Process plants often have to send one liquid line to either of two branches from the control room. This calls for a pneumatic three-way flanged ball valve, hung in the pipework and switched by an electric signal. The common line and the main branch lie in one straight run; the side branch leaves at 45° in the same horizontal plane.

If the control current fails, the valve must go to the side branch by itself; if the air fails, it must stay where it is. A version that goes home without air is planned and should share the main parts. The liquids are compatible, so brief mixing during the change is allowed. Liquid shut in the valve may warm up.

The control room needs a signal at each end position, and people on the floor must see the position. End positions are set on site. Drive, control valve and signalling must be exchangeable for other makes through the trade's standard faces.

This is a middle-priced industrial product: reliability comes before the last saving, but tooling must pay back at this volume. The maker is a valve works whose fitters assemble with hand tools, a small press and a hoist.

| Subject | Target or limit |
|---|---|
| Volume | 500 a year |
| Line flanges | three, EN 1092-1, DN65 PN16, with four bolt holes |
| Valve standard | ISO 17292 |
| Line pressure | 16 bar, shell test 24 bar |
| Medium | water, oils, mild chemicals, −10 to 130 °C |
| Flow | 30 m³/h at no more than 3 m/s |
| Plant air | 6 bar usual, 3 to 7 bar |
| Control current | 24 V DC, at most 5 W |
| Electrical protection | IP65 |
| Room | 520 × 520 mm in plan, 680 mm high |
| Mass | at most 70 kg |

---

**One bent passage, two branches**

The pipework is lopsided, with one branch straight on and the other 45° off. A ball with a single passage can only serve two branches that stand at equal angles on either side of the common port. So the body has to be a symmetric Y, and something else must match it to the pipes.

My first thought is to bring the branches out of the body 45° apart. That fails at the ball. With a Ø65 passage in a Ø110 ball, the open mouth covers 36° on each side of its axis, and a seat of Ø76 covers 44°. The idle seat therefore needs about 80° between branches. At 45° the ball would have to grow to about Ø185, with heavier seats and far more torque.

Instead I put an elbow on each neck. If the necks stand at 0° and ±θ and all three elbows turn by the same angle e, the straight run needs θ + 2e = 180° and the 45° branch needs 180° − θ = 45°. That gives θ = 135° and e = 22.5°: one elbow casting, used three times. The branches are then 90° apart in the body. After the mouths are rounded to R1.5, about 7° of solid ball remains beyond the idle seat's land. The ball turns 135°. Halfway, its mouths overlap all three seats slightly, which the brief allows.

The passage stays Ø65 throughout. At 30 m³/h that gives 2.5 m/s; a Ø55 passage would give 3.5 and miss the limit.

**Holding the ball against 16 bar**

Line pressure pushes the ball toward the idle port with 1.6 × π/4 × 76² = 7.3 kN. A floating ball would lay that on one PTFE land of 688 mm², or 10.6 MPa. I carry the ball on two journals instead, Ø25 below and Ø55 above, in bought PTFE-lined bushes. The seats then only have to seal.

Each seat sits in a sliding carrier with twelve springs of 137 N behind it, so 1,640 N and 2.4 MPa on the land. The carrier's O-ring works between Ø70 and Ø79, and the land lies between those diameters. Pressure from either side therefore presses the seat onto the ball, to about 4 MPa at 16 bar. A Ø3 vent from the passage keeps the cavity at line pressure, so trapped liquid can expand.

Body, elbows and bonnet are investment castings in 304. At 500 a year wax dies are affordable, and the shapes would be costly from solid. The bowl's wall is 6.5 mm, so its hoop stress at 24 bar is 2.4 × 113 / 13 = 21 MPa. Every joint of this shell has a spigot that bottoms on metal beside an O-ring in a closed groove, so the studs never load the rubber.

The stem is 17-4PH, Ø22, sealed by PTFE V-rings under disc springs that follow wear. Two small sprung balls ground the ball and stem, as ISO 17292 asks. The stem's tang is 0.5 off centre, so it enters the ball one way only.

**Torque at the weakest air**

I estimate 90 N m to break the ball loose and want at least 1.25 times that at 3 bar. A Scotch yoke is attractive for quarter turns, but over 135° its pin travels 2 × tan 67.5° = 4.8 times its lever. A rack needs 2.36 times. I choose two opposed racks on a pinion of module 3 with 16 teeth: pitch radius 24, stroke 56.5.

With a bore of 100 the net torque at 3 bar is 0.3 × 7,854 × 48 × 0.9 = 102 N m, which is too little. A bore of 125 gives 159 N m, then about 319 at 6 bar and 425 at 8 bar. The regulator can be set as high as 8 bar, so I size the drive for that. ISO 5211 allows 250 N m on an F07 face and 500 on F10, which settles F10. Its socket is 22 square while my stem has a 17 square, so a broached sleeve joins them.

A pilot fixed on the bonnet, 2.5 proud, would shut out every actuator without a recess in its base. The pad therefore has a Ø70 recess, 3.5 deep, and a loose centring ring of 304 reaches from it into the cylinder's recess. The ring is left out where another make has a flat base or a spigot of its own. Two notches in its underside let a ring spanner reach the gland screws. If the ring turned, it would cover them, so four small feet beside the notches stand in the slot across the pad.

The cylinder is an extrusion in 6063 that carries its flat faces and ribs in the profile. Pistons and caps are gravity die cast in A356; 1,000 of each a year would not repay pressure dies. Both have pockets for the later version's spring cartridges. The pinion is hobbed 42CrMo4.

The travel ends on a steel cam on the pinion, which meets one of two M10 bolts set from outside, each adjustable by 5° either way. At 8 bar the bolt takes 425 / 0.0205 = 20.7 kN. Nine tenths of that force go into the pinion's upper bearing, so this one is bronze while the lower one is a nylon band.

**Signals, air and faces**

A bought 5/2 solenoid valve bolts to a NAMUR pad. Its coil draws 3 W because it only moves pilot air. Without current a spring returns the spool, and the air drives the ball to the side branch. Without air, the seats' friction has to hold the ball.

The switch box stands on the VDI/VDE 3845 face. Two cams trip bought microswitches 4° before each stop. A pointer on the pinion and a beacon under a clear dome show the position. Box and lid are gravity castings, the brackets are laser-cut and bent 304, and the small plastic covers are moulded. Filter, regulator and lubricator are one bought unit on a tall bracket; its knob is the highest point of the valve.

**Putting it together**

Ball and washer go in from above. The stem is passed up through the bonnet from below, and both go on together. Each carrier then enters its neck, followed by its elbow with the springs. Packing and gland follow, and the valve is pressure-tested before it gets its drive.

In the actuator, the pinion is pushed up through the cam, which a hand holds in the open bore. Each rack ends in a tooth gap, so a spanner on the pinion winds both in together. The centring ring is laid in the pad, its notches over the gland screws, and the actuator is lowered over ring and sleeve; switch box and air parts come last.

**Check against the brief**

- Flanges and pipe run: met. Ø185, four Ø18 holes on 145; the common and main flanges share one axis.
- Flow: met, 2.5 m/s.
- Room: met, 464 × 454 mm in plan and 605 high with the regulator's knob pulled up.
- Mass: estimated at 60 kg dry; to be weighed.
- Line pressure and ISO 17292: to be tested. EN 1092-1 rates PN16 flanges in 304 below 16 bar at 130 °C; if the buyer, still to be asked, has both at once, the castings need a stronger steel.
- Medium to 130 °C: to be tested. Creep of the PTFE seats when hot and ageing of the FKM O-rings in hot water are the open questions, and the actuator's nylon and NBR need a temperature reading in the same run.
- Plant air, 3 to 7 bar: to be tested, as the 90 N m is an estimate.
- Current: met, 24 V and 3 W. IP65: to be tested.
- Current failure: met while there is air, with 26 N of spring against at most 18 of friction at the spool. Holding without air: to be tested. Near 1 bar the spool returns, and the air left still pushes the ball toward the side branch with some 50 N m; if that can move it, an air lock-up valve must be added.
- Signals and setting on site: met, 4° before each stop and 5° either way. Visible position: not yet met; the marks on pointer and beacon are sunk in black plastic and need a contrasting colour.
- Standard faces: met for control valve, switch box and drive. Another make's actuator must be a type that turns 135° and gives at most 425 N m.
- Version that goes home without air: pockets provided, springs not yet sized. Springs that break the ball loose with 1.25 × 90 = 113 N m leave 46 of the 159 at 3 bar for the end of the air stroke, so a larger cylinder may be needed.
- Price and tooling at 500 a year: not costed.

Some margins are thin and stay open. If the ball sticks at 8 bar, the stem's square sees 425,000 / (0.208 × 16.94³) = 420 MPa in shear against about 497. The actuator must therefore never get more than 8 bar. The 497 is a cold value, so the hot run must also show how warm the square gets. In the corner of the ball's slot I estimate 193 MPa. A ball in 316 would yield at 205 when cold but at about 165 at 130 °C, and a slot that gives way lets pointer and switches report a position the ball has not reached. The ball is therefore made of duplex steel 1.4462, which costs more but keeps over 300 MPa at that heat. Impact on the stop cam and fatigue of the aluminium rack teeth are untested and need an endurance run before release. The bonnet's thick pad sits behind thin walls, so a first casting must prove it sound. The pipes need their own supports, because the elbow joints are not meant to carry bending.

design.py (build123d, millimetres) builds the pieces and their assembly, and ends with product, the parts list, where each made piece names the folder of its shop programs. Its other words: bodies: what moves as one, the first standing still; joins: how the copies of a body hold; joints: a tree, each at 0 in the pose drawn; after: joints that move first; holds_by: the pair that keeps a setting, or hand, or load; stops: copies that meet at the end of a range; couples: gears, screws, belts and cables; followers: pushed along until they touch; springs: their two ends; cables: drawn only; order: each copy with the way it comes from, and how far; show: about six seconds of the product at work; stands: false if it is held, hung or bolted down; mounted: what a wall, door or bench holds; bends: pressed aside as the other moves; yearly: how many are made in a year; spec: the ratings, loads, sizes and flows of such a product; drives: what moves each axis; tools: tool points with their payload. Part 1 of 5:

FILE: design.py
"""Pneumatic Y-type three-way ball valve, DN65 PN16, 135 degrees, with actuator, switch box and air set."""

import math

from build123d import *


# ---- Valve. Heights count from the ball's centre, distances along a port from the stem's axis.
TRAVEL = 135
PORTS, PORT_NAMES = (0, TRAVEL, -TRAVEL), ("common", "far", "near")
ELBOW_ROLL = (180, 0, 180)  # common and far flange make a straight run
DN = 65
LINE_D, LINE_T, LINE_PCD, LINE_HOLE = 185, 16, 145, 18  # EN 1092-1 PN16 DN65
RAISED_D, RAISED_H = 122, 2
CENTRE_Z = LINE_D / 2

BOWL_D, NECK_D, BLEND = 126, 96, 4
CAVITY_D = 113
JOINT_D, JOINT_BACK, JOINT_FACE, JOINT_GAP = 182, 104, 120, 2
JOINT_PCD, JOINT_M = 150, 16
SPIGOT_D, SPIGOT_L = 128, 6  # each spigot bottoms in its recess, metal on metal, while the flanges stay apart; nuts at 80 N m
RECESS_AT = JOINT_FACE + JOINT_GAP - SPIGOT_L
JOINT_GASKET, BONNET_GASKET = (109, 2.5), (121, 2.5)  # bore and cord; each lies in a closed groove and carries no stud load
PILOT_PLAY, SQUARE_PLAY, LEAD_IN, EDGE_BREAK = 0.1, 0.06, 1, 0.5

ELBOW_AT = JOINT_FACE + JOINT_GAP
ELBOW_FLANGE_T, PIPE_D, PIPE_BLEND = 19, 82, 8
ELBOW_LEAD, ELBOW_R, ELBOW_ANGLE, ELBOW_TAIL = 29, 125, 22.5, 23

TOP_UNDER, TOP_FACE = 72, 84
BONNET_UNDER, BONNET_TOP = 87, 102
BONNET_PCD, BONNET_M, BONNET_STUD_TOP = 140, 10, 114
LOBE_R, SIDE_HOLLOW = 11, 2.5
BONNET_SPIGOT_D, BONNET_RECESS = 126, 80  # nuts at 25 N m; the joint then holds 480 N m by friction
YOKE_D, YOKE_POCKET_D, YOKE_FILLET, PAD_FILLET = 48, 38, 2, 3
TROUGH_W, TROUGH_IN, TROUGH_UNDER, TROUGH_FLOOR = 37, 27, 122, 130
PAD_W, PAD_R, PAD_UNDER, PAD_TOP = 94, 11, 140, 155
F10_PCD, F10_M, F10_PILOT, F10_RECESS, F10_SQUARE = 102, 10, 70, 3, 22  # ISO 5211 F10
PAD_FLOOR = PAD_TOP - F10_RECESS - 0.5  # of the pad's recess; a spigot of 3 on another make's actuator stays clear of it
CENTRING_RING = (60, F10_PILOT - PILOT_PLAY / 2, 2 * F10_RECESS)  # bore, outside, height; it ends 0.5 below the floor of the cylinder's recess
CENTRING_FEET = (TROUGH_IN - 0.4, TROUGH_IN - 4.4, 2)  # width across them, between them, height
F10_DEPTH = 17  # each stud is run home in it, and then passes its nut by 2.4

BALL_D, BALL_UNDER, BALL_TOP, PASSAGE_R, MOUTH_R = 110, -41, 45, 90, 1.5
VENT_D, VENT_X = 3, 9  # keeps the cavity at the line's pressure, so that trapped liquid can expand
FOOT_D, FOOT_END, FOOT_BUSH_D, FOOT_BUSH_L = 25, -54, 28, 12  # lower journal, ISO 3547 bush
HEAD_D, HEAD_END, HEAD_BUSH_D, HEAD_BUSH_L = 55, 70, 60, 20  # upper journal, which also takes the tang's torque, ISO 3547 bush
THRUST_T, FLOOR_BOSS_D, BONNET_BOSS_D = 2, 42, 72
FLOOR_Z, BONNET_BOSS_Z = BALL_UNDER - THRUST_T, HEAD_END - HEAD_BUSH_L + 1
TANG_W, TANG_Z, TANG_SLOT_L, TANG_SLOT_R, BUSH_PLAY = 14, 44, 35, 4.5, 0.05
TANG_OFFSET, PORT_MARK_W, PORT_MARK_DEPTH = 0.5, 2, 0.5  # the tang enters one way only, and the stem's end shows the passage, ISO 17292
STEM_D, STEM_COLLAR_D, STEM_COLLAR_Z, STEM_SHOULDER = 22, 30, 72, 78
STEM_END, STEM_SQUARE, SQUARE_Z, STEM_TOP = TANG_Z + 0.5, 17, 158, 178  # the tang stays clear of the slot's floor
SLEEVE_L, SLEEVE_CORNER, SLEEVE_PILOT = STEM_TOP - SQUARE_Z, 2, 17.5  # it ends 23 above the pad, and an ISO 5211 socket takes 24
PACKING_D, PACKING_Z, PACKING_H, PACKING_RINGS = 32, 101, 4, 2  # V-rings between a base and a top ring
PACKING_LAND, PACKING_PLAY, LIP_TIGHT = 0.25, 0.1, 0.08
VEE_D, VEE_H = (PACKING_D + STEM_D) / 2, (PACKING_D - STEM_D) / 4
STEM_BORE, COLLAR_BORE, GLAND_BORE, GLAND_D = STEM_D + 0.3, STEM_COLLAR_D + 1, STEM_D + 0.5, PACKING_D - 0.2
PACKING_TOP, GLAND_WASHER = PACKING_Z + (PACKING_RINGS + 2) * PACKING_H, (STEM_D + 0.2, GLAND_D, 2)  # DIN 988 support ring
DISCS, DISC_BORE, DISC_D, DISC_T, DISC_FITTED = 4, 22.4, 31.5, 1.6, 1.75  # 2.1 when free: 2600 N, 6.2 MPa on the packing, 1.4 of travel
DISC_Z = PACKING_TOP + GLAND_WASHER[2]
GLAND_Z = DISC_Z + DISCS * DISC_FITTED
GLAND_NOSE, GLAND_T, GLAND_HUB, GLAND_EAR, GLAND_SPAN, GLAND_M = 7.5, 7, 36, 15, 60, 8  # a ring spanner passes between the screws and the actuator
CONTACT_BALL_D, CONTACT_BORE, CONTACT_Z = 4, 4.1, 91  # antistatic contacts to ball and bonnet, ISO 17292
STAKE_D, STAKE_DEPTH = 3.4, 0.6  # the mouth as peened over its ball, which can then stand out 0.9
CONTACT_SPRING_D, CONTACT_WIRE, CONTACT_COILS, CONTACT_FREE, CONTACT_FITTED = 3.8, 0.5, 8, 12, 9  # 5.6 N
CONTACT_FLOOR = (CONTACT_BALL_D + math.sqrt(CONTACT_BALL_D**2 - (CONTACT_SPRING_D - 2 * CONTACT_WIRE) ** 2)) / 2 + CONTACT_FITTED

# A seat's land lies between the inner and outer diameter of its carrier's O-ring, so pressure from either side presses it onto the ball.
# The carrier backs the PTFE on both sides to about 1 from the ball.
SEAT_BORE, SEAT_NOSE_D, SEAT_D, SEAT_BACK, SEAT_TIGHT = 70, 76.5, 79, 50, 0.08
SEAT_LAND = (SEAT_BORE, 76)  # 2.4 MPa on it, 4 at 16 bar
SEAT_FRONT = math.sqrt(BALL_D**2 - SEAT_LAND[1] ** 2) / 2
CARRIER_D, CARRIER_AT, CARRIER_PLAY, CARRIER_BEVEL, RIM_L = 82, 41, 0.15, (43.6, 45.6), 5  # its rim is rolled in over the seat
CARRIER_COLLAR_D, CARRIER_COLLAR_T, CARRIER_FLOAT, CARRIER_LIFT = 100, 4, 1, 1
COLLAR_BACK = RECESS_AT - CARRIER_LIFT
STEP_D, STEP_END, TAIL_D, TAIL_END, TAIL_PLAY = 79, 120, 70, 132, 0.3  # both slide in the elbow
RING_FLOOR, TAIL_FLOOR, RING_LEAD = 126.2, 134, 2
NECK_BORE_END = FLOOR_BOSS_D / 2 + 5
COLLAR_ROOM_D, COLLAR_ROOM_AT = CARRIER_COLLAR_D + 1, COLLAR_BACK - CARRIER_COLLAR_T - CARRIER_FLOAT
SPRINGS, SPRING_PCD, SPRING_POCKET_D = 12, 92, 8.5
SPRING_D, SPRING_WIRE, SPRING_COILS, SPRING_FREE, SPRING_FITTED = 8, 1.6, 8, 25, 20  # 137 N each
SPRING_FLOOR = COLLAR_BACK + SPRING_FITTED - ELBOW_AT  # in the elbow
BALL_WASHER = (FOOT_D + 0.2, FLOOR_BOSS_D - 2, THRUST_T)  # bore, outside, height
STEM_WASHER = (STEM_D + 0.2, STEM_COLLAR_D, THRUST_T)

# ---- Actuator. Heights count from the cylinder's axis.
CYL_L, CYL_HALF_H, CYL_D, BORE = 355, 79, 135, 125
CYL_Z = CENTRE_Z + PAD_TOP + CYL_HALF_H
TOP_HALF_W, BASE_HALF_W, RIB_Y, RIB_Z, SHELF_Z = 26, 47, 58, 67.5, 69
NAMUR_Y, NAMUR_TOP, NAMUR_UNDER, NAMUR_Z = 73, -18.5, -63.5, -40
NAMUR_X, NAMUR_RISE, NAMUR_M = 24, 32, 5  # NAMUR valve pad
G14, G14_PITCH, G14_DEPTH = 13.16, 1.337, 12.5  # ISO 228 G1/4
G18 = 9.73  # ISO 228 G1/8
TOP_X, TOP_Y, TOP_M, SHAFT_PROUD, SLOT = 130, 30, 5, 30, 4  # VDI/VDE 3845
GALLERY_Y, GALLERY_Z, GALLERY_D, GALLERY_MOUTH, GALLERY_MOUTH_L = -52.5, -45, 5, 6.5, 8
GALLERY_PLUG_D, GALLERY_PLUG_L = 7.5, 5.5  # squeezed into the mouth, it grows by a third in length
CROSS_X, CROSS_D, CROSS_LEAN, PORT_OFFSET, BORE_LEAD = 167, 4, 10, 3.5, 1.5
CAP_T, CAP_TAB_T, CAP_H, CAP_DOME_D, CAP_CROWN_D = 13, 5, 33, 129, 110
CAP_WALL, CAP_SPIGOT_L, CAP_RING_AT, CAP_RECESS = 7, 8, 4, 8
CAP_SCREW_Y, CAP_SCREW_Z, CAP_M, CAP_SEAT_D, CAP_SEAT = 96, 114, 10, 16.5, 11
CAP_THREAD, TOP_THREAD, NAMUR_THREAD = 22, 12, 9
STOP_X, STOP_Z, STOP_M, STOP_L = 20.5, 53, 10, 60  # class A4-80: 20.7 kN at 8 bar; each sets its end of the travel by 5 degrees either way
STOP_TIP, STOP_RECESS_D = 16, 13  # the recess presses the O-ring into the bolt's thread

MODULE, TEETH, PRESSURE_ANGLE, BACKLASH, FACE_W = 3, 16, 25, 0.2, 70  # at 8 bar 75 MPa at the root of one rack tooth; at each stop two share it
PITCH_R, TOOTH_PITCH = MODULE * TEETH / 2, math.pi * MODULE
STROKE = PITCH_R * math.radians(TRAVEL)
PISTON_D, PISTON_AT, CROWN_T = 124.4, 77, 30
CROWN = [(PISTON_D - 2 * LEAD_IN, CROWN_T), (PISTON_D, CROWN_T - LEAD_IN), (PISTON_D, LEAD_IN), (PISTON_D - 2 * LEAD_IN, -2 * LEAD_IN)]
RACK_L, RACK_PAD_AT, RACK_GAPS, RACK_FILLET = 143, -55, range(-7, 3), 0.75  # a rack ends in a gap, so that it winds into mesh
RACK_TIP, RACK_ROOT = PITCH_R - MODULE, PITCH_R + 1.25 * MODULE
ARM_FACE, ARM_BACK, ARM_WEB, SHOE_AT, SHOE_BACK, SHOE_W = 23.5, 37, 12, 50, 60.5, 22
GUSSET_L, GUSSET_TOE = 48, 12
POCKET_D, POCKET_PCD, POCKET_DEPTH = 31, 73, 21  # take the cartridges of the spring-return version
CORING_D, CORING_PCD = 10, 97
BAND_T, BAND_FLOAT, PISTON_BAND_AT, PISTON_RING_AT = 1.5, 0.1, 4, 21
PISTON_SLIT, PINION_SLIT = 12, 5  # the nylon bands may grow by 3% in wet, warm air
PLATE_L, PLATE_W, PLATE_FLOOR, PLATE_AT, GUIDE_PLAY = 70, 14, 58.5, -104, 0.1
PINION_END, PINION_FOOT_D, PINION_FOOT_TOP, PINION_NECK_Z, PINION_NECK_D, PINION_HEAD_D = -75.5, 56, -58.5, -51, 40, 30
PINION_TOP = CYL_HALF_H + SHAFT_PROUD
FOOT_RING_Z, PINION_BAND_Z, HEAD_RING_Z = -71.5, -68, 73.5
SOCKET_DEPTH, SOCKET_PILOT, SOCKET_MOUTH, SOCKET_LEAD = 21, 22.5, 32, 2.5  # its floor lies 24.5 behind the mounting face, ISO 5211 F10, and keeps the sleeve on the stem
UNDERCUT_D, UNDERCUT_W, CHIP_ROOM = 32, 3, 20  # the broach runs out in the undercut, and its chips fall into the pilot beyond
JOURNAL_PLAY, LAND_PLAY = 0.2, 0.6  # band and bush keep the pinion's steel 0.25 off the cylinder
FOOT_JOURNAL, HEAD_JOURNAL = PINION_FOOT_D - LAND_PLAY, PINION_HEAD_D - GUIDE_PLAY
HEAD_BORE = HEAD_JOURNAL + LAND_PLAY
CAM_Z, CAM_T, CAM_PILOT, CAM_HUB_R, CAM_R, CAM_BLEND = 42, 16, 31, 21.5, 30.5, 4.5
SPLINE_D, SPLINE_ROOT, SPLINE_FLUTES, SPLINE_FLUTE_R, SPLINE_TIP_R = 35, 31.5, 7, 6.5, 3  # at most 430 MPa in the cam's hub at 8 bar
SPLINE_TOP, SPLINE_LEAD = CAM_Z + CAM_T - JOURNAL_PLAY, 1.5
SPLINE_CONE = [(SPLINE_D - 2 * SPLINE_LEAD, SPLINE_TOP), (SPLINE_D, SPLINE_TOP - SPLINE_LEAD)]
CAM_BEVEL = ((44, CAM_T), (62, 11.8))  # diameter, height: it follows the bore, so that the lobe covers the bolt's tip
TOP_BUSH_D, TOP_BUSH_L = 36, 12  # bronze, as it carries the stop's force
TOP_WASHER_D, TOP_WASHER_T, SHIM_T = 42, 1.5, 1
SPOT_D, SPOT_Z = 44, CYL_HALF_H - 1  # the washer's seat, cut from the same datum as the bush's
CIRCLIP_Z, CIRCLIP_GROOVE, CIRCLIP_W, CIRCLIP_T = SPOT_Z + TOP_WASHER_T + SHIM_T, 28.6, 1.6, 1.5  # DIN 471
NOSE_D, NOSE_FLATS, NOSE_Z, NOSE_M, NOSE_THREAD = 24, 18, 89, 6, 16  # M6 of VDI/VDE 3845
PISTON_BAND = (BORE - GUIDE_PLAY - 2 * BAND_T, BORE - GUIDE_PLAY, 8)  # bore, outside, height
PINION_BAND = (PINION_FOOT_D - GUIDE_PLAY - 2 * BAND_T, PINION_FOOT_D - GUIDE_PLAY, 8)
PINION_BUSH = (PINION_HEAD_D + BUSH_PLAY, TOP_BUSH_D + SEAT_TIGHT, TOP_BUSH_L)  # its bore closes to size when pressed in
PINION_WASHER = (PINION_HEAD_D + JOURNAL_PLAY, TOP_WASHER_D, TOP_WASHER_T)
INDICATOR_D, INDICATOR_TOP_D, INDICATOR_Z, INDICATOR_SKIRT, INDICATOR_H = 61, 42, 79.5, 14, 29
INDICATOR_WALL, HUB_WALL, HUB_TIGHT, HUB_LAND, BORE_DRAFT = 2.8, 2.5, 0.09, 2.8, 0.6
DART_W, DART_HEEL, DART_TIP, DART_CORNER, MARK_DEPTH, MARK_FILLET = 17, 24.5, 29, 1.2, 0.8, 0.3  # the pointer by which the position is read

# ---- Switch box. Heights count from its underside.
SHEET, BRIDGE_W, BRIDGE_HALF_L, BRIDGE_H, BRIDGE_LEG = 2, 46, 38, 42, 30
BRIDGE_FOOT_END, BRIDGE_FOOT_H, BRIDGE_BOLT_Z, BRIDGE_BOLT_Y, BRIDGE_M = 72, 31, 20, 24, 5
BRIDGE_EYE, BRIDGE_SLOT, BRIDGE_TOP_SLOT, SHEET_CORNER = 22, 14, 9, 2
DECK_Z = CYL_Z + CYL_HALF_H
BOX_Z = DECK_Z + BRIDGE_H
F05_PCD, F05_M = 50, 6  # ISO 5211 F05
BOX_X, BOX_L, BOX_W, BOX_SEAM, BOX_RIM = 10.5, 112, 84, 31.5, 5
ROOM_L, ROOM_W, ROOM_R, BOX_WALL = 99, 70, 14, 3
LIP_H, LIP_T, MOUTH_STEP, MOUTH_DEPTH, BOX_FILLET = 2, 2.5, 1, 2.5, 1  # the lid's lip centres it in the base
PEDESTAL_W, PEDESTAL_POST_D, PEDESTAL_H, ARCH_W, ARCH_H = 43, 12, 14, 24, 1.5
WELL_D, BOSS_D, BOX_BUSH_D, BOX_BUSH_L, BOSS_TOP, LID_BOSS_Z = 36, 20, 14, 8, 18.5, 4.5  # ISO 3547 bushes
BOX_FLOOR = PEDESTAL_H + BOX_WALL
LUG_X, LUG_Y, LUG_D, LUG_UNDER, LID_M = 100.5, 73, 13, (16, 11), 4
LID_THREAD, F05_THREAD, DOME_THREAD = 10, 10, 7.5
ENTRY_X, ENTRY_Z, ENTRY_D, ENTRY_L, ENTRY_M = 44.5, 15, 30, 14, 20  # M20 x 1.5
ENTRY_FACE, ENTRY_CAST = 43.5, 45.5  # each boss stands proud of the rim and is faced right across, so that a gland's hexagon seats on it
LID_T, LID_H, LID_CONE_D, LID_CONE_X, LID_CONE_STRETCH, LID_CONE_ANGLE = 5, 17, 83, 2.5, 8, 43
LID_DECK_H, LID_DECK_ANGLE, LID_BLEND, EAR_FOOT_D = 9.5, 50, 8, 12
LID_CEILING, VAULT_D, VAULT_ANGLE, EAR_POST_D = LID_DECK_H - BOX_WALL, 59, 10, 8
DOME_R, DOME_H, DOME_WALL, DOME_RIM_D, DOME_RIM_H = 25, 31, 1.5, 56, 3
EAR_X, EAR_Y, EAR_D, DOME_M = 54, 38, 10.5, 3
EAR_BOSS_D, EAR_H, EAR_SEAT_D, EAR_FILLET, PARTING_LAND = 9.2, 6.5, 6.6, 0.5, 0.5
BEACON_R, BEACON_H, BEACON_LIFT = 22.5, 28, 0.5
PIP_D = 2  # inside the dome's crown; it keeps the beacon down
BEACON_WALL, BEACON_HUB_WALL, BEACON_PLAY = 2.5, 1.1, 0.2  # it slips onto the shaft one way only, and lifts off with lid and dome
FLUTE_R, FLUTE_DEPTH, FLUTE_ANGLES = 1.5, 0.5, (30, 60, 90)  # the lines by which the beacon is read
SHAFT_D, SHAFT_BORE, SHAFT_COLLAR_D, SHAFT_TIP_D, SHAFT_FLAT, SHAFT_TIP_L, CLIP_D = 12, 12.1, 16, 9, 2.5, 12, 9
SHAFT_RINGS, SHAFT_PLAY, END_FLOAT, CLIP_W = (5, BOX_SEAM + LID_H - 2.3), 0.06, 0.1, 1.15
SHAFT_END, TANG_L, SHAFT_SHOULDER = SHAFT_PROUD - BRIDGE_H - SLOT + 0.3, 4.7, BOX_SEAM + LID_H + BEACON_LIFT
SWITCH_CAM_R, SWITCH_LOBE_R, SWITCH_NOSE_R, SWITCH_CAM_T, SWITCH_CAM_M = 10, 12.5, 2, 5.8, 3
SWITCH_CAM_SHIFT = 2  # along the shaft, away from the other switch's lever
SWITCH_CAM_LAG = 22  # at the stop a lobe is this far short of its crest: it is set so that its flank trips the switch 4 degrees before
SWITCH_Z, SWITCH_AXIS = (21, 24.5), (15, 22)  # the shaft as seen from a switch; 24 stay free beyond its end for the receptacles
SWITCH_L, SWITCH_H, SWITCH_T, SWITCH_HOLES = 27.8, 15.9, 10.3, ((-11.1, 5.15), (11.1, -5.15))  # V3 microswitch
LEVER_HINGE, LEVER_L, LEVER_W, LEVER_T, LEVER_FACE, LEVER_FREE = (-11.5, 8.2), 30, 4.4, 0.5, 0.9, 6.9
HINGE_EAR, HINGE_D, HINGE_PLAY, BUTTON_X, BUTTON_D, BUTTON_L = (3, 2, 2.4), 1.4, 0.2, 6.3, 3, 4
TAB_L, TAB_W, TAB_T, TABS_Y = 8, 4.8, 0.5, (4.5, -1, -6.5)  # IEC 61210 tabs: normally closed, normally open, common
RECEPTACLE_W, RECEPTACLE_T, RECEPTACLE_TIGHT, RECEPTACLE_AT, RECEPTACLE_END, BARREL_D, WIRE_D = 5.8, 2.4, 0.04, 1.5, 15, 2.2, 1.4
INSULATOR_WALL, INSULATOR_AT, INSULATOR_END = 0.7, 0.5, 17
STRIP_X, STRIP_Z, POLES, POLE_PITCH, STRIP_W, STRIP_SCREW_Y = 32, 21, 6, 8, 16.5, 32  # leaves 18 in front of the field side, over the cable trough
STRIP_WEB, STRIP_DECK, STRIP_H, STRIP_HOLE, TURRET_D, TURRET_BORE = (5.1, 2.5), 6.4, 13, 2.7, 6.1, 4.5
TERMINAL_Z, TERMINAL_D, TERMINAL_BORE, TERMINAL_L, CLAMP_SPAN, CLAMP_HEAD = 3.4, 4.4, 2.8, 12.5, 8.4, (4, 9.7, 11.5)
BLANK_D, BLANK_H, BLANK_THREAD, BLANK_SLOT = 26, 3, 8, (14, 1.6)
POST_D, SWITCH_M, SWITCH_THREAD, STRIP_M, STRIP_THREAD = 6.5, 3, 4.5, 2.5, 6.5
EARTH_AT, EARTH_Z, EARTH_POST_D, EARTH_M, EARTH_THREAD = (47, 0), 17, 9.5, 4, 8.5  # in the cable trough, below the terminals' mouths

# ---- Air set. The solenoid valve's origin is the middle of its pad, the service unit's the middle of its spacer.
SOLENOID_L, SOLENOID_T, SOLENOID_H, EXHAUST_X = 64, 27, 40, 22.5
SOLENOID_SEAT, SOLENOID_SEAT_D = SOLENOID_T - 4.5, 9
DIMPLE_D, DIMPLE_DEPTH, DIMPLE_Z = 2.5, 0.4, 16.5
PORT_THREAD, PORT_WAY, PAD_WAY = 9, 4.5, 7
SPOOL_D, SPOOL_NECK, SPOOL_PLAY, SPOOL_END, SPOOL_STROKE, WEB_LEAD = 10, 6, 0.04, 36, 4, 0.3
SPOOL_LANDS = ((-SPOOL_END, -28), (-18, -9), (5, 14), (24, SPOOL_END - SPOOL_STROKE))
SPOOL_RINGS, PILOT_RING_AT = (-30.5, -16.8, -10.2, 6.2, 12.8, 26.5), 6.5
CHAMBER_D, CHAMBERS = 14, ((-25, -18), (-16, -7), (-5, 5), (7, 16), (18, 25))  # one for each port
RETURN_SPRING, RETURN_AT, RETURN_POCKET_D = (4.7, 6.5, 17), 26, 7  # bore, outside, fitted length
COVER_T, SPOOL_COVER, PILOT_COVER = SOLENOID_T - 0.6, (6, 13, 4), (19, 25, 14)  # straight, whole length, height of the nose
COVER_M, COVER_SCREW, COVER_SEAT, COVER_SEAT_D, COVER_THREAD = 3, (14, 9.5), 4, 6, 8
PILOT_L, PILOT_FLANGE_T, BREATHER_D = 27, 5, 2
PILOT_PISTON_D, PILOT_BORE_L, PILOT_WAY, FEED_Y, FEED_TURN, NOZZLE_D, NOZZLE_AT = 17, 10, 1.2, 10.5, 13, 3, 19
PLUNGER_ROOM = (11, 17.5, 26)  # diameter, floor, ceiling
PLUNGER_D, PLUNGER_L, PLUNGER_FOOT_D, PLUNGER_FOOT_T, PLUNGER_LIFT = 7.8, 22, 10.5, 1, 0.6
PLUNGER_SPRING = (8.4, 9.4, PLUNGER_ROOM[2] - NOZZLE_AT - PLUNGER_FOOT_T)
ARMATURE_D, ARMATURE_BORE, ARMATURE_THREAD = 9, 8, 8
ARMATURE_M, ARMATURE_PITCH, ARMATURE_POCKET_D = 16, 1, 10  # its foot screws into the pilot head, onto an O-ring
OVERRIDE_D, OVERRIDE_RING_AT, KEEPER_AT, KEEPER_D, KEEPER_L = 4, 8, 11.5, 1.5, 16  # a cross pin in its groove keeps the override in
COIL_L, COIL_W, COIL_H = 30, 22, 27
COIL_X = -SOLENOID_L / 2 - PILOT_L - COIL_L / 2
WINDING, COIL_SKIN, IRON_T, IRON_W, STRAP_W = (11, 20, 22), 1, 1.5, 18, 8
BLADE_W, BLADE_T, BLADE_H, BLADE_SPAN, BLADE_X, EARTH_BLADE_X = 6.3, 0.8, 9, 11, -4, 8  # industrial form B
COIL_NUT_D, COIL_NUT_L, COIL_NUT_NECK, COIL_NUT_FLUTES = 21, 9.5, (17, 3), (16, 2.4)
PLUG_L, PLUG_W, PLUG_H, PLUG_GASKET_T, PLUG_WINDOW, PLUG_SEAT = 27.5, 21, 16, 1.5, (20, 1, 6), 13.5
PLUG_WALL, PLUG_FLOOR, PLUG_ENTRY_D, SOCKET = 1.5, 6.5, 6, (7.5, 3, 11)
SILENCER_HEX, SILENCER_CONE, SILENCER_THREAD, SILENCER_BORE = (14.5, 4.5), (12, 9, 1.5), 7, 8
TUBE_D, TUBE_WALL, TUBE_BEND_R = 8, 1, 24
TUBE_Y, TUBE_BORE = -NAMUR_Y - SOLENOID_T / 2, TUBE_D - 2 * TUBE_WALL
FITTING_HEX, FITTING_COLLAR, FITTING_NECK = 14, 3.5, 11
FITTING_THREAD, FITTING_STAND = 8, 1  # ISO 7 R1/4: the taper wedges in the port, anaerobic sealant seals and locks it, and the shoulder stands clear
STRAIGHT_NUT, ELBOW_NUT = (12, 5, 12.5), (14, 8.5, 19)  # flats, from, to
UNIT_X, UNIT_Y, UNIT_Z = -122, -14, CENTRE_Z + 434
UNIT_W, UNIT_PITCH, UNIT_PORT, UNIT_BORE, UNIT_CORNER = 40, 50, 32, 8, 4
UNIT_SKIRT_W, UNIT_BODY_W, UNIT_SKIRT, UNIT_WAIST, REGULATOR_TOP, LUBRICATOR_TOP = 41, 38, -25, -6, 14, 10.5
INLET_BOSS, OUTLET_BOSS, SPACER_PLATE, SPACER_ARM = (28, 22), (28, 19, 3), (34, 26), 12
UNIT_HOLES, UNIT_FOOT, UNIT_FOOT_T, UNIT_M = 53, (16, 66), 6, 4
DOVETAIL_W, DOVETAIL_T, DOVETAIL_H, JAW_GAP, JAW_M, JAW_SCREW_Z, JAW_THREAD = 20, 2, 14, 0.5, 3, 19, 7
SPACER_FACE = (UNIT_PITCH - UNIT_W) / 2
SPRING_CASE_D, SPRING_CASE_Z, PANEL_NUT_R, PANEL_NUT_H, PANEL_NUT_Z, PANEL_PITCH = 32, 27, 22, 7, 28, 2
CASE_SCREW_SPAN, CASE_SCREW_Z, CASE_NOTCH_R, CASE_M = 30, 21, 4.5, 4
KNOB_Z, KNOB_TOP_D, KNOB_H, KNOB_BAND, KNOB_FLUTES, KNOB_EDGE = 41.5, 30.5, 33.5, 3, (12, 4), 1.5
KNOB_SLITS, KNOB_SLIT_W, KNOB_SLIT_TOP, KNOB_TURN = 3, 0.8, 15, -75
KNOB_WALL, KNOB_HUB_D, KNOB_PULL, BEAD_D, BEAD_H, RIDGE_D = 2, 9, 3, 23.8, 1.5, 24.6
FINGER_L, FINGER_W, FINGER_T, FINGER_ROOM, FINGER_TURN = 7, 3.5, 1, 0.6, 45  # three spring fingers inside the skirt carry the bead: 12 N to pull
TOWER_D, TOWER_FLATS, TOWER_CEILING, TOWER_TOP, LOCK_TEETH, LOCK_W, LOCK_DEPTH, LOCK_H = 25, 18, 61, 64, 12, 2, 1.5, 2.5
ADJUSTER_M, ADJUSTER_SQUARE, ADJUSTER_TOP, ADJUSTER_COLLAR_D, ADJUSTER_HEAD = 6, 4, 72, 11, (7.5, 1)  # left-hand thread
SPRING_NUT_Z, SPRING_NUT_H, SPRING_NUT_RANGE = 45, 5, (-4, 9)  # set to 6 bar, of 8 to 0.5
ADJUSTER_END, ADJUSTER_COLLAR_Z = SPRING_NUT_Z + SPRING_NUT_RANGE[0], SPRING_NUT_Z + SPRING_NUT_RANGE[1] + SPRING_NUT_H
DIAPHRAGM_D, DIAPHRAGM_T, DIAPHRAGM_ROOM_D, DIAPHRAGM_PLATE_D, DIAPHRAGM_PLATE_T = 32, 1, 28, 19, 1
RELIEF_D, RELIEF_T, RELIEF_NECK_D, RELIEF_RIVET, SENSE_Y, CASE_THREAD = 14, 1.5, 6, (8, 1), -10, 8.5
VALVE_ROOM_D, VALVE_SEAT_D, VALVE_SEAT_Z, VALVE_LIFT = 13, 7.5, -7, 2
POPPET_D, POPPET_T, POPPET_FACE_T, PUSH_ROD_D, POPPET_TAIL = 9, 2, 1, 3, 5
POPPET_Z = VALVE_SEAT_Z - VALVE_LIFT - POPPET_FACE_T - POPPET_T
DIAPHRAGM_Z = REGULATOR_TOP - VALVE_LIFT - DIAPHRAGM_T
RELIEF_Z, MAIN_SPRING_Z = DIAPHRAGM_Z - RELIEF_T, DIAPHRAGM_Z + DIAPHRAGM_T + DIAPHRAGM_PLATE_T
HOLDER_D, HOLDER_BORE, HOLDER_TOP, HOLDER_RIB, HOLDER_POST_D, CUP_D, CUP_FLOOR, CUP_TOP = 14, 11, -14, 1.5, 4, 6.5, -20, -16
MAIN_SPRING, POPPET_SPRING = (11, 16, SPRING_NUT_Z - MAIN_SPRING_Z), (4, 5, POPPET_Z - CUP_FLOOR)  # bore, outside, fitted length
SIGHT_Z, SIGHT_BOSS_R, SIGHT_CEILING, SIGHT_BORE = 19, 13.5, 16.5, (15, 11)
SIGHT_DOME = ((19, 0), (18, 8), (15.5, 9), (14, 18))  # diameter, height
NEEDLE_D, NEEDLE_TOP, DRIP_TIP, DRIP_BODY = 3, 25, (2, 5), (7, 9)
DRIP_KNOB, DRIP_KNOB_Z = (12.5, 13.5, 11), 19
SIGHT_SPIGOT, DRIP_BELL, BELL_WALL, NEEDLE_POINT, NEEDLE_HEEL, OIL_SEAT_Z, NEEDLE_TURNS = 4, (12.4, 10), 1, (0.4, 10), (2, 13), 11, 3
OIL_WAY, RISER_X, PICKUP, PICKUP_TOP, CHECK_BALL_D, CHECK_TOP = 1.2, 6.8, (2, 3.5, 68), -13, 3, -9
DAMPER_Y, DAMPER_D, DAMPER_W, DAMPER_T, BOWL_FEED_Y = 2.5, 7, 6, 0.8, 10
FILL_R, FILL_ANGLE, FILL_LEAN, FILL_M, FILL_WAY = 16.5, 135, 17, 6, 3
BOWL_TOP, BOWL_FLOOR, AIR_BOWL_D, BOWL_WALL, BOWL_EDGE, NIPPLE_D, NIPPLE_END = -17, -88, 32, 2, 6, 10, -92
GUARD_D, GUARD_FOOT_D, GUARD_FLATS, GUARD_FLATS_L, GUARD_PLAY, GUARD_SLOT, GUARD_SLOTS_Z = 36.5, 35, 36.8, 31, 0.2, (21, 7), (-39.5, -66)
GUARD_TURNS = (52, 70)
GUARD_M, GUARD_TOP = 36, -20  # the guard screws into the head and presses the bowl on its O-ring
DRAIN_D, DRAIN_L, DRAIN_GRIP, DRAIN_FLUTES = 13.5, 13, 10, (14, 1.6)
DRAIN_M, DRAIN_BORE, DRAIN_HEAD = 5, 2.5, (9, 2)
ELEMENT_D, ELEMENT_BORE, ELEMENT_TOP, ELEMENT_END, BAFFLE_D, BAFFLE_H = 17, 12, -21, -42, 24, 4
SWIRL_ROOM, VANES, VANE_T, VANE_ANGLE = (18, 26, BOWL_TOP, -11), 8, 0.8, 45
GAUGE_SEAT, GAUGE_BOSS_D, GAUGE_THREAD, GAUGE_WAY, GAUGE_SQUARE = 21, 16, 8, 2, 14
GAUGE_D, GAUGE_BACK, BEZEL_D, BEZEL_AT, GAUGE_FRONT = 40, 6, 41, 18, 30
DIAL_D, DIAL_AT, TICK_R, TICKS, TICK, SCALE, POINTER, WINDOW_AT, WINDOW_T = 36, 25, 15, 11, (3, 0.5, 0.6), 270, (18, 1, 0.5), 28, 1.5
SUPPLY_Z = CYL_Z + NAMUR_Z + SOLENOID_H / 2
TUBE_START, TUBE_END = SUPPLY_Z + 2, UNIT_X + FITTING_HEX / 2
FITTING_REACH = UNIT_Y - UNIT_PITCH / 2 - UNIT_PORT - TUBE_Y
ANGLE_T, ANGLE_X, ANGLE_TOE, ANGLE_H, ANGLE_SLOT = 3, -90, -50, 152, 8
HEEL_RIB_H, HEEL_RIB_R = 3, 9  # pressed into the bend, it stiffens the tall leg

# ---- Standard parts
CLEARANCE = {3: 3.4, 4: 4.5, 5: 5.5, 6: 6.6, 8: 9, 10: 11, 16: 17.5}
PITCH = {2.5: 0.45, 3: 0.5, 4: 0.7, 5: 0.8, 6: 1, 8: 1.25, 10: 1.5, 16: 2, G14: G14_PITCH, ENTRY_M: 1.5}
TAP_DRILL = {2.5: 2.05, 3: 2.5, 4: 3.3, 5: 4.2, 6: 5, 8: 6.8, 10: 8.5, 16: 14, G14: 11.8, ENTRY_M: 18.5}
RUN_OUT = 2  # pitches of core hole below a blind thread
HEXAGON = {4: (7, 2.8, 3.2), 5: (8, 3.5, 4.7), 6: (10, 4, 5.2), 8: (13, 5.3, 6.8), 10: (16, 6.4, 8.4), 16: (24, 10, 14.8)}  # flats, head, nut
SOCKET_HEAD = {4: (7, 3), 5: (8.5, 4), 10: (16, 8)}  # head, key
PAN_HEAD = {2.5: (5, 2.1), 3: (5.6, 2.4), 4: (8, 3.1)}  # head, height
WASHER = {4: (4.3, 9, 0.8), 5: (5.3, 10, 1), 10: (10.5, 20, 2)}  # bore, outside, thickness
LOCK_WASHER = {4: (4.1, 7.6, 0.9), 6: (6.1, 11.8, 1.6), 10: (10.2, 18.1, 2.2)}
# The pad studs, the bolts and nuts of bridge and air bracket, and the set screws of the switch cams, go in with thread-locking compound.
SCREWS = {  # standard, thread, length
    "Joint stud": ("ROD", JOINT_M, 55), "Bonnet stud": ("ROD", BONNET_M, 40), "Pad stud": ("ROD", F10_M, 45),
    "Gland screw": ("ISO4017", GLAND_M, 20), "Cap screw": ("ISO4762", CAP_M, 30), "Lid screw": ("ISO4762", LID_M, 12), "Solenoid screw": ("ISO4762", NAMUR_M, 30),
    "Stop bolt": ("ISO4017", STOP_M, STOP_L), "Bridge bolt": ("ISO4017", BRIDGE_M, 10), "Bracket bolt": ("ISO4017", TOP_M, 16),
    "Foot bolt": ("ISO4017", TOP_M, 12), "Box bolt": ("ISO4017", F05_M, 12), "Cam screw": ("ISO4026", SWITCH_CAM_M, SWITCH_CAM_R - SHAFT_D // 2),
    "Dome screw": ("ISO7045", DOME_M, 8), "Switch screw": ("ISO7045", SWITCH_M, 14), "Strip screw": ("ISO7045", STRIP_M, 12),
    "Earth screw": ("ISO7045", EARTH_M, 8), "Unit screw": ("ISO7045", UNIT_M, 14),
}
CARRIER_RING, PISTON_RING, CAP_RING = (69, 5.3), (116, 5), (121, 2.5)  # O-rings: bore, cord
FOOT_RING, HEAD_RING, STOP_RING = (52, 2.5), (26, 2.5), (9, 2)
SHAFT_RING, DOME_RING, PAD_RING, ENTRY_RING, LID_CORD = (9, 1.8), (50, 1.5), (16, 2), (21, 1.5), 2
SPOOL_RING, PILOT_RING, ARMATURE_RING, OVERRIDE_RING, FEED_RING = (8, 1), (14, 1.5), (12, 1), (2.2, 1), (1.5, 1)
BOWL_RING, SPACER_RING, SIGHT_RING, NEEDLE_RING, DRAIN_RING = (28.5, 1.5), (9, 1.5), (16, 1), (3, 1), (5, 1.5)
SQUEEZED, SLIDING, GROOVE_WIDE = 0.8, 0.88, 1.25  # depth of a groove, the same on a piston or spool, and its width, in cords
LEAD_ANGLE, LEAD_ROOM = 20, 0.2  # an O-ring's lead-in, and how much wider than the ring it opens, ISO 3601-2
DIE_DRAFT, DIE_FILLET, ROOT_FILLET, MOULD_DRAFT, MOULD_FILLET = 2, 2, 1.5, 1, 0.7  # aluminium castings, mouldings

UP = (Align.CENTER, Align.CENTER, Align.MIN)
HANGING = (Align.CENTER, Align.CENTER, Align.MAX)
CUT = Mode.SUBTRACT
TO_RIGHT, TO_LEFT = Rot(0, 90, 0), Rot(0, -90, 0)
TO_FRONT, TO_REAR, DOWNWARD = Rot(90, 0, 0), Rot(-90, 0, 0), Rot(180, 0, 0)


def disc(d, z0, z1, mode=Mode.ADD):
    """A round boss, or with CUT a hole, between two heights."""
    with Locations((0, 0, min(z0, z1))):
        Cylinder(d / 2, abs(z1 - z0), align=UP, mode=mode)


def taper(d0, d1, z0, z1, mode=Mode.ADD):
    with Locations((0, 0, z0)):
        Cone(d0 / 2, d1 / 2, z1 - z0, align=UP, mode=mode)


def slab(length, width, z0, z1, mode=Mode.ADD):
    with Locations((0, 0, min(z0, z1))):
        Box(length, width, abs(z1 - z0), align=UP, mode=mode)


def tapped(m, z0, z1):
    """A blind thread from its mouth at z0, and the core hole beyond it."""
    disc(m, z0, z1, CUT)
    disc(TAP_DRILL[m], z1, z1 + math.copysign(RUN_OUT * PITCH[m], z1 - z0), CUT)


def lean(height, angle=DIE_DRAFT):
    """How far a drafted wall draws in over this height."""
    return height * math.tan(math.radians(angle))


def flats(across, d, z0, z1):
    """Mills two flats, parallel to x, on a round of diameter d."""
    with GridLocations(1, across + d, 1, 2):
        slab(2 * d, d, z0, z1, CUT)


def flutes(d, count, width, z0, z1):
    """The finger grips round a knob of diameter d."""
    with PolarLocations(d / 2 + EDGE_BREAK, count):
        disc(width, z0, z1, CUT)


def turned(*corners):
    """Half the section of a round piece, from its corners as (diameter, height)."""
    with BuildSketch(Plane.XZ) as section:
        Polygon(*[(d / 2, z) for d, z in corners], align=None)
    return section.sketch


def hoop(inner, outer, z0, z1):
    return turned((inner, z0), (outer, z0), (outer, z1), (inner, z1))


def groove_sizes(bore, ring, z, depth=SQUEEZED):
    """Root diameter and flanks of the groove for an O-ring that seals outward against a bore."""
    return bore - 2 * depth * ring[1], z - GROOVE_WIDE * ring[1] / 2, z + GROOVE_WIDE * ring[1] / 2


def ring_groove(bore, ring, z, depth=SQUEEZED):
    root, z0, z1 = groove_sizes(bore, ring, z, depth)
    return hoop(root, bore + 2, z0, z1)


def ring_lead(bore, ring, z, sealed=None):
    """The cone that leads a shaft's O-ring up into a bore, from its mouth at z, as (diameter, height). sealed: the bore that the ring ends in, if it is another."""
    mouth = groove_sizes(sealed or bore, ring, z)[0] + 2 * ring[1] + LEAD_ROOM
    return [(mouth, z), (bore, z + (mouth - bore) / 2 / lean(1, LEAD_ANGLE))]


def countersink(mouth, throat):
    """Cuts the cone between two corners, given as (diameter, height)."""
    (d0, z0), (d1, z1) = sorted((mouth, throat), key=lambda corner: corner[1])
    taper(d0, d1, z0, z1, CUT)


def face_groove(ring):
    """The groove below z = 0 for an O-ring that seals against a flat face."""
    middle, wide = ring[0] + ring[1], GROOVE_WIDE * ring[1]
    return hoop(middle - wide, middle + wide, -SQUEEZED * ring[1], 0)


def band_groove(band, z):
    return hoop(band[0], band[1] + 2, z - BAND_FLOAT, z + band[2] + BAND_FLOAT)


def level(builder, z):
    """The edges that lie at one height."""
    return builder.edges().filter_by(lambda e: all(abs((e @ t).Z - z) < 0.01 for t in (0, 0.5, 1)))


def border(builder, at, axis=Axis.Z):
    """The outer edges of the flat faces that lie across an axis at one place."""
    return ShapeList(edge for face in builder.faces().filter_by(axis).filter_by_position(axis, at - 0.01, at + 0.01) for edge in face.outer_wire().edges())


def circles(builder, d):
    return builder.edges().filter_by(GeomType.CIRCLE).filter_by(lambda e: abs(e.radius - d / 2) < 0.01)


def polar(r, angle):
    return r * math.cos(math.radians(angle)), r * math.sin(math.radians(angle))


def on_circle(pcd, count, start):
    return [Pos(*polar(pcd / 2, start + k * 360 / count)) for k in range(count)]


def on_corners(x, y):
    return [Pos(i * x / 2, k * y / 2) for i in (-1, 1) for k in (-1, 1)]


def plain_ring(inner, outer, height):
    with BuildPart() as ring:
        disc(outer, 0, height)
        disc(inner, 0, height, CUT)
    return ring.part


def split_ring(inner, outer, height, gap):
    with BuildPart() as ring:
        add(plain_ring(inner, outer, height))
        with Locations((outer / 2, 0)):
            slab(outer / 2, gap, 0, height, CUT)
    return ring.part


def hexagon(across, height):
    """A hexagon with both ends chamfered, standing on z = 0."""
    edge = 0.09 * across
    with BuildPart() as prism:
        with BuildSketch():
            RegularPolygon(across / 2, 6, major_radius=False)
        extrude(amount=height)
        revolve(turned((0, 0), (0.97 * across, 0), (1.2 * across, edge), (1.2 * across, height - edge), (0.97 * across, height), (0, height)), Axis.Z, mode=Mode.INTERSECT)
    return prism.part


# ---- Valve

PORT_AXES = [Rot(0, 0, angle) * TO_RIGHT for angle in PORTS]
JOINT_STUDS = on_circle(JOINT_PCD, 4, 45)
LINE_HOLES = on_circle(LINE_PCD, 4, 45)
BONNET_STUDS = on_circle(BONNET_PCD, 6, 30)
F10_HOLES = on_circle(F10_PCD, 4, 45)
GLAND_SCREWS = on_circle(GLAND_SPAN, 2, 90)
SPRING_POCKETS = on_circle(SPRING_PCD, SPRINGS, 0)
CONTACTS = [Pos(0, 0, TANG_Z) * DOWNWARD, Pos(0, -STEM_BORE / 2, CONTACT_Z) * TO_FRONT]
STAKES = [Pos(0, 0, STEM_END) * DOWNWARD, Pos(0, -STEM_D / 2, CONTACT_Z) * TO_FRONT]
LINE_FACE = Pos(0, ELBOW_R, ELBOW_LEAD) * Rot(-ELBOW_ANGLE, 0, 0) * Pos(0, -ELBOW_R, ELBOW_TAIL)  # on the elbow


def bonnet_outline():
    """Six rounded corners round the studs, with slightly hollow sides."""
    corner = BONNET_PCD / 2 + LOBE_R + 2.8
    side = BONNET_PCD / 2 * math.cos(math.radians(30)) + LOBE_R - SIDE_HOLLOW
    with BuildSketch() as outline:
        with BuildLine():
            for angle in range(0, 360, 60):
                ThreePointArc(polar(corner, angle - 30), polar(side, angle), polar(corner, angle + 30))
        make_face()
        fillet(outline.vertices(), LOBE_R)
    return outline.sketch

def body_casting():
    """The body's outside, and the cavity for the ball."""
    with BuildPart() as body:
        with Locations(Rot(0, 0, TRAVEL / 2)):
            Sphere(BOWL_D / 2, arc_size2=0, align=HANGING)
            disc(BOWL_D, 0, TOP_UNDER)
        with Locations(*PORT_AXES):
            disc(NECK_D, 0, JOINT_BACK)
        fillet(body.edges(Select.NEW), BLEND)
        with Locations(*PORT_AXES):
            disc(JOINT_D, JOINT_BACK, JOINT_FACE)
        fillet(circles(body, NECK_D).filter_by(lambda e: e.arc_center.length > JOINT_BACK - 1), BLEND)
        chamfer(circles(body, JOINT_D), EDGE_BREAK)
        extrude(Pos(0, 0, TOP_UNDER) * bonnet_outline(), TOP_FACE - TOP_UNDER)
        fillet(circles(body, BOWL_D).filter_by(lambda e: e.arc_center.Z > TOP_UNDER - 1), BLEND)
        chamfer(border(body, TOP_UNDER), EDGE_BREAK)
    with BuildPart() as cavity:
        with Locations(Rot(0, 0, TRAVEL / 2)):
            Sphere(CAVITY_D / 2, arc_size2=0, align=HANGING)
            disc(CAVITY_D, 0, TOP_FACE)
            disc(FLOOR_BOSS_D, -CAVITY_D, FLOOR_Z, CUT)
        fillet(cavity.edges(Select.NEW), ROOT_FILLET)
    return body.part, cavity.part


def gasket_groove(ring, z):
    """Corners of the groove in a recess's floor, as (diameter, height); the pressure lays the ring against its outer wall."""
    outer, floor = ring[0] + 2 * ring[1], z - SQUEEZED * ring[1]
    inner = outer - 2 * GROOVE_WIDE * ring[1]
    return [(inner, z), (inner, floor), (outer, floor), (outer, z)]


def make_body():
    outside, cavity = body_casting()
    with BuildPart() as body:
        add(outside)
        chamfer(border(body, TOP_FACE), EDGE_BREAK)
        add(cavity, mode=CUT)
        disc(BONNET_SPIGOT_D, BONNET_RECESS, TOP_FACE, CUT)
        disc(FOOT_BUSH_D, FLOOR_Z - FOOT_BUSH_L, FLOOR_Z, CUT)
        with Locations(*PORT_AXES):
            disc(CARRIER_D, NECK_BORE_END, JOINT_FACE, CUT)
            disc(COLLAR_ROOM_D, COLLAR_ROOM_AT, JOINT_FACE, CUT)
            disc(SPIGOT_D, RECESS_AT, JOINT_FACE, CUT)
            with Locations(*JOINT_STUDS):
                disc(CLEARANCE[JOINT_M], JOINT_BACK, JOINT_FACE, CUT)
        revolve(turned(*gasket_groove(BONNET_GASKET, BONNET_RECESS)), Axis.Z, mode=CUT)
        for axis in PORT_AXES:
            revolve(axis * turned(*gasket_groove(JOINT_GASKET, RECESS_AT)), axis.z_axis, mode=CUT)
        chamfer(circles(body, CARRIER_D).filter_by(lambda e: e.arc_center.length > JOINT_BACK), LEAD_IN)
        mouths = [circles(body, d).sort_by(Axis.Z)[-1] for d in (FOOT_BUSH_D, BONNET_SPIGOT_D)]
        chamfer(circles(body, SPIGOT_D).filter_by(lambda e: e.arc_center.length > JOINT_FACE - 1) + mouths, EDGE_BREAK)
        with Locations(*BONNET_STUDS):
            disc(BONNET_M, TOP_UNDER - BLEND, TOP_FACE, CUT)
    return body.part


def elbow_pipe(d):
    with BuildPart() as pipe:
        with BuildLine(Plane.YZ) as way:
            lead = Line((0, -SPIGOT_L), (0, ELBOW_LEAD))
            bend = JernArc(lead @ 1, lead % 1, ELBOW_R, -ELBOW_ANGLE)
            Line(bend @ 1, bend @ 1 + (bend % 1) * ELBOW_TAIL)
        with BuildSketch(Plane.XY.offset(-SPIGOT_L)):
            Circle(d / 2)
        sweep(path=way.wire())
    return pipe.part


def carrier_socket():
    """The elbow's bore for the carrier's tail and O-ring, from its mouth inward."""
    corners = [(STEP_D + 2 * lean(RING_LEAD, 30), RECESS_AT), (STEP_D, RECESS_AT + RING_LEAD), (STEP_D, RING_FLOOR), (TAIL_D, RING_FLOOR), (TAIL_D, TAIL_FLOOR)]
    return [(d, z - ELBOW_AT) for d, z in corners]


def make_elbow():
    """Its joint face lies on z = 0; the pipe rises and bends toward +y."""
    with BuildPart() as elbow:
        add(elbow_pipe(PIPE_D))
        disc(JOINT_D, 0, ELBOW_FLANGE_T)
        disc(SPIGOT_D - PILOT_PLAY, -SPIGOT_L, 0)
        with Locations(LINE_FACE):
            disc(LINE_D, -RAISED_H - LINE_T, -RAISED_H)
            disc(RAISED_D, -RAISED_H, 0)
        roots = circles(elbow, PIPE_D).sort_by(Axis.Z)
        fillet(roots[0], PIPE_BLEND)
        fillet(roots[-1], BLEND)
        chamfer(circles(elbow, JOINT_D) + circles(elbow, LINE_D) + circles(elbow, SPIGOT_D - PILOT_PLAY).sort_by(Axis.Z)[:1], EDGE_BREAK)
        add(elbow_pipe(DN), mode=CUT)
        revolve(turned((0, -SPIGOT_L), *carrier_socket(), (0, TAIL_FLOOR - ELBOW_AT)), Axis.Z, mode=CUT)
        with Locations(*JOINT_STUDS):
            disc(JOINT_M, 0, ELBOW_FLANGE_T, CUT)
        with Locations(*SPRING_POCKETS):
            disc(SPRING_POCKET_D, -SPIGOT_L, SPRING_FLOOR, CUT)
        with Locations(*[LINE_FACE * hole for hole in LINE_HOLES]):
            disc(LINE_HOLE, -RAISED_H - LINE_T, 0, CUT)
        chamfer(circles(elbow, LINE_HOLE) + [circles(elbow, d).sort_by(lambda e: e.arc_center.Z)[-1] for d in (RAISED_D, DN)], EDGE_BREAK)
    return elbow.part


def make_bonnet():
    with BuildPart() as bonnet:
        extrude(Pos(0, 0, BONNET_UNDER) * bonnet_outline(), BONNET_TOP - BONNET_UNDER)
        fillet(bonnet.edges().group_by(Axis.Z)[-1], 1)
        disc(YOKE_D, BONNET_TOP, PAD_UNDER)
        fillet(circles(bonnet, YOKE_D).sort_by(Axis.Z)[0], BLEND)
        with BuildSketch(Plane.XZ) as trough:
            with Locations((0, TROUGH_UNDER)):
                Rectangle(TROUGH_W, PAD_UNDER - TROUGH_UNDER, align=(Align.CENTER, Align.MIN))
            fillet(trough.vertices().group_by(Axis.Y)[0], BLEND)
        extrude(amount=PAD_W / 2, both=True)
        fillet(bonnet.edges(Select.NEW).filter_by(lambda e: e.center().Z < PAD_UNDER - 1), ROOT_FILLET)
        with BuildSketch(Plane.XY.offset(PAD_UNDER)):
            RectangleRounded(PAD_W, PAD_W, PAD_R)
        extrude(amount=PAD_TOP - PAD_UNDER)
        fillet(bonnet.edges().filter_by_position(Axis.Z, PAD_UNDER - 0.1, PAD_UNDER + 0.1).filter_by(lambda e: abs(e.center().X) < YOKE_D / 2 + 1), PAD_FILLET)
        chamfer(border(bonnet, BONNET_UNDER) + border(bonnet, PAD_TOP), EDGE_BREAK)
        disc(F10_PILOT, PAD_FLOOR, PAD_TOP, CUT)
        with BuildSketch(Plane.XZ) as window:
            with Locations((0, TROUGH_FLOOR)):
                Rectangle(TROUGH_IN, PAD_W, align=(Align.CENTER, Align.MIN))
            fillet(window.vertices().group_by(Axis.Y)[0], YOKE_FILLET)
        extrude(amount=PAD_W / 2, both=True, mode=CUT)
        disc(BONNET_SPIGOT_D - PILOT_PLAY, BONNET_RECESS, BONNET_UNDER)
        disc(BONNET_BOSS_D, BONNET_BOSS_Z, BONNET_UNDER)
        fillet(circles(bonnet, BONNET_BOSS_D).sort_by(Axis.Z)[-1], BLEND)
        disc(HEAD_BUSH_D, BONNET_BOSS_Z, BONNET_BOSS_Z + HEAD_BUSH_L, CUT)
        disc(COLLAR_BORE, BONNET_BOSS_Z, STEM_SHOULDER + THRUST_T, CUT)
        disc(STEM_BORE, BONNET_BOSS_Z, PACKING_Z, CUT)
        disc(PACKING_D, PACKING_Z, TROUGH_FLOOR, CUT)
        with BuildPart(mode=CUT) as pocket:
            disc(YOKE_POCKET_D, TROUGH_FLOOR, PAD_TOP + F10_RECESS)
            fillet(level(pocket, TROUGH_FLOOR), ROOT_FILLET)
        chamfer([*[circles(bonnet, d).sort_by(Axis.Z)[0] for d in (HEAD_BUSH_D, STEM_BORE, BONNET_SPIGOT_D - PILOT_PLAY)], *circles(bonnet, PACKING_D).group_by(Axis.Z)[-1]], EDGE_BREAK)
        with Locations(*GLAND_SCREWS):
            disc(GLAND_M, TROUGH_UNDER, TROUGH_FLOOR, CUT)
        with Locations(*BONNET_STUDS):
            disc(CLEARANCE[BONNET_M], BONNET_UNDER, BONNET_TOP, CUT)
        with Locations(*F10_HOLES):
            disc(CLEARANCE[F10_M], PAD_UNDER, PAD_TOP, CUT)
    return bonnet.part


def ball_passage():
    reach = BALL_D / 2 + 10
    with BuildPart() as passage:
        with BuildLine() as way:
            FilletPolyline(polar(reach, PORTS[0]), (0, 0), polar(reach, PORTS[2]), radius=PASSAGE_R)
        with BuildSketch(Plane.YZ.offset(reach)):
            Circle(DN / 2)
        sweep(path=way.wire())
    return passage.part


def make_ball():
    """Both mouths are rounded, so that they ride up the seats without shaving them."""
    with BuildPart() as ball:
        Sphere(BALL_D / 2, rotation=(0, 0, 90))
        slab(BALL_D + 2, BALL_D + 2, BALL_UNDER, BALL_TOP, Mode.INTERSECT)
        disc(FOOT_D - BUSH_PLAY, FOOT_END, BALL_UNDER)
        disc(HEAD_D - BUSH_PLAY, BALL_TOP, HEAD_END)
        chamfer(ball.edges().group_by(Axis.Z)[0] + ball.edges().group_by(Axis.Z)[-1], LEAD_IN)
        add(ball_passage(), mode=CUT)
        fillet(ball.edges(Select.NEW), MOUTH_R)
        with BuildSketch(Plane.XY.offset(TANG_Z)):
            with Locations((0, TANG_OFFSET)):
                RectangleRounded(TANG_SLOT_L, TANG_W, TANG_SLOT_R)
        extrude(amount=HEAD_END - TANG_Z, mode=CUT)
        with Locations((VENT_X, TANG_OFFSET)):
            disc(VENT_D, 0, TANG_Z, CUT)
    return ball.part
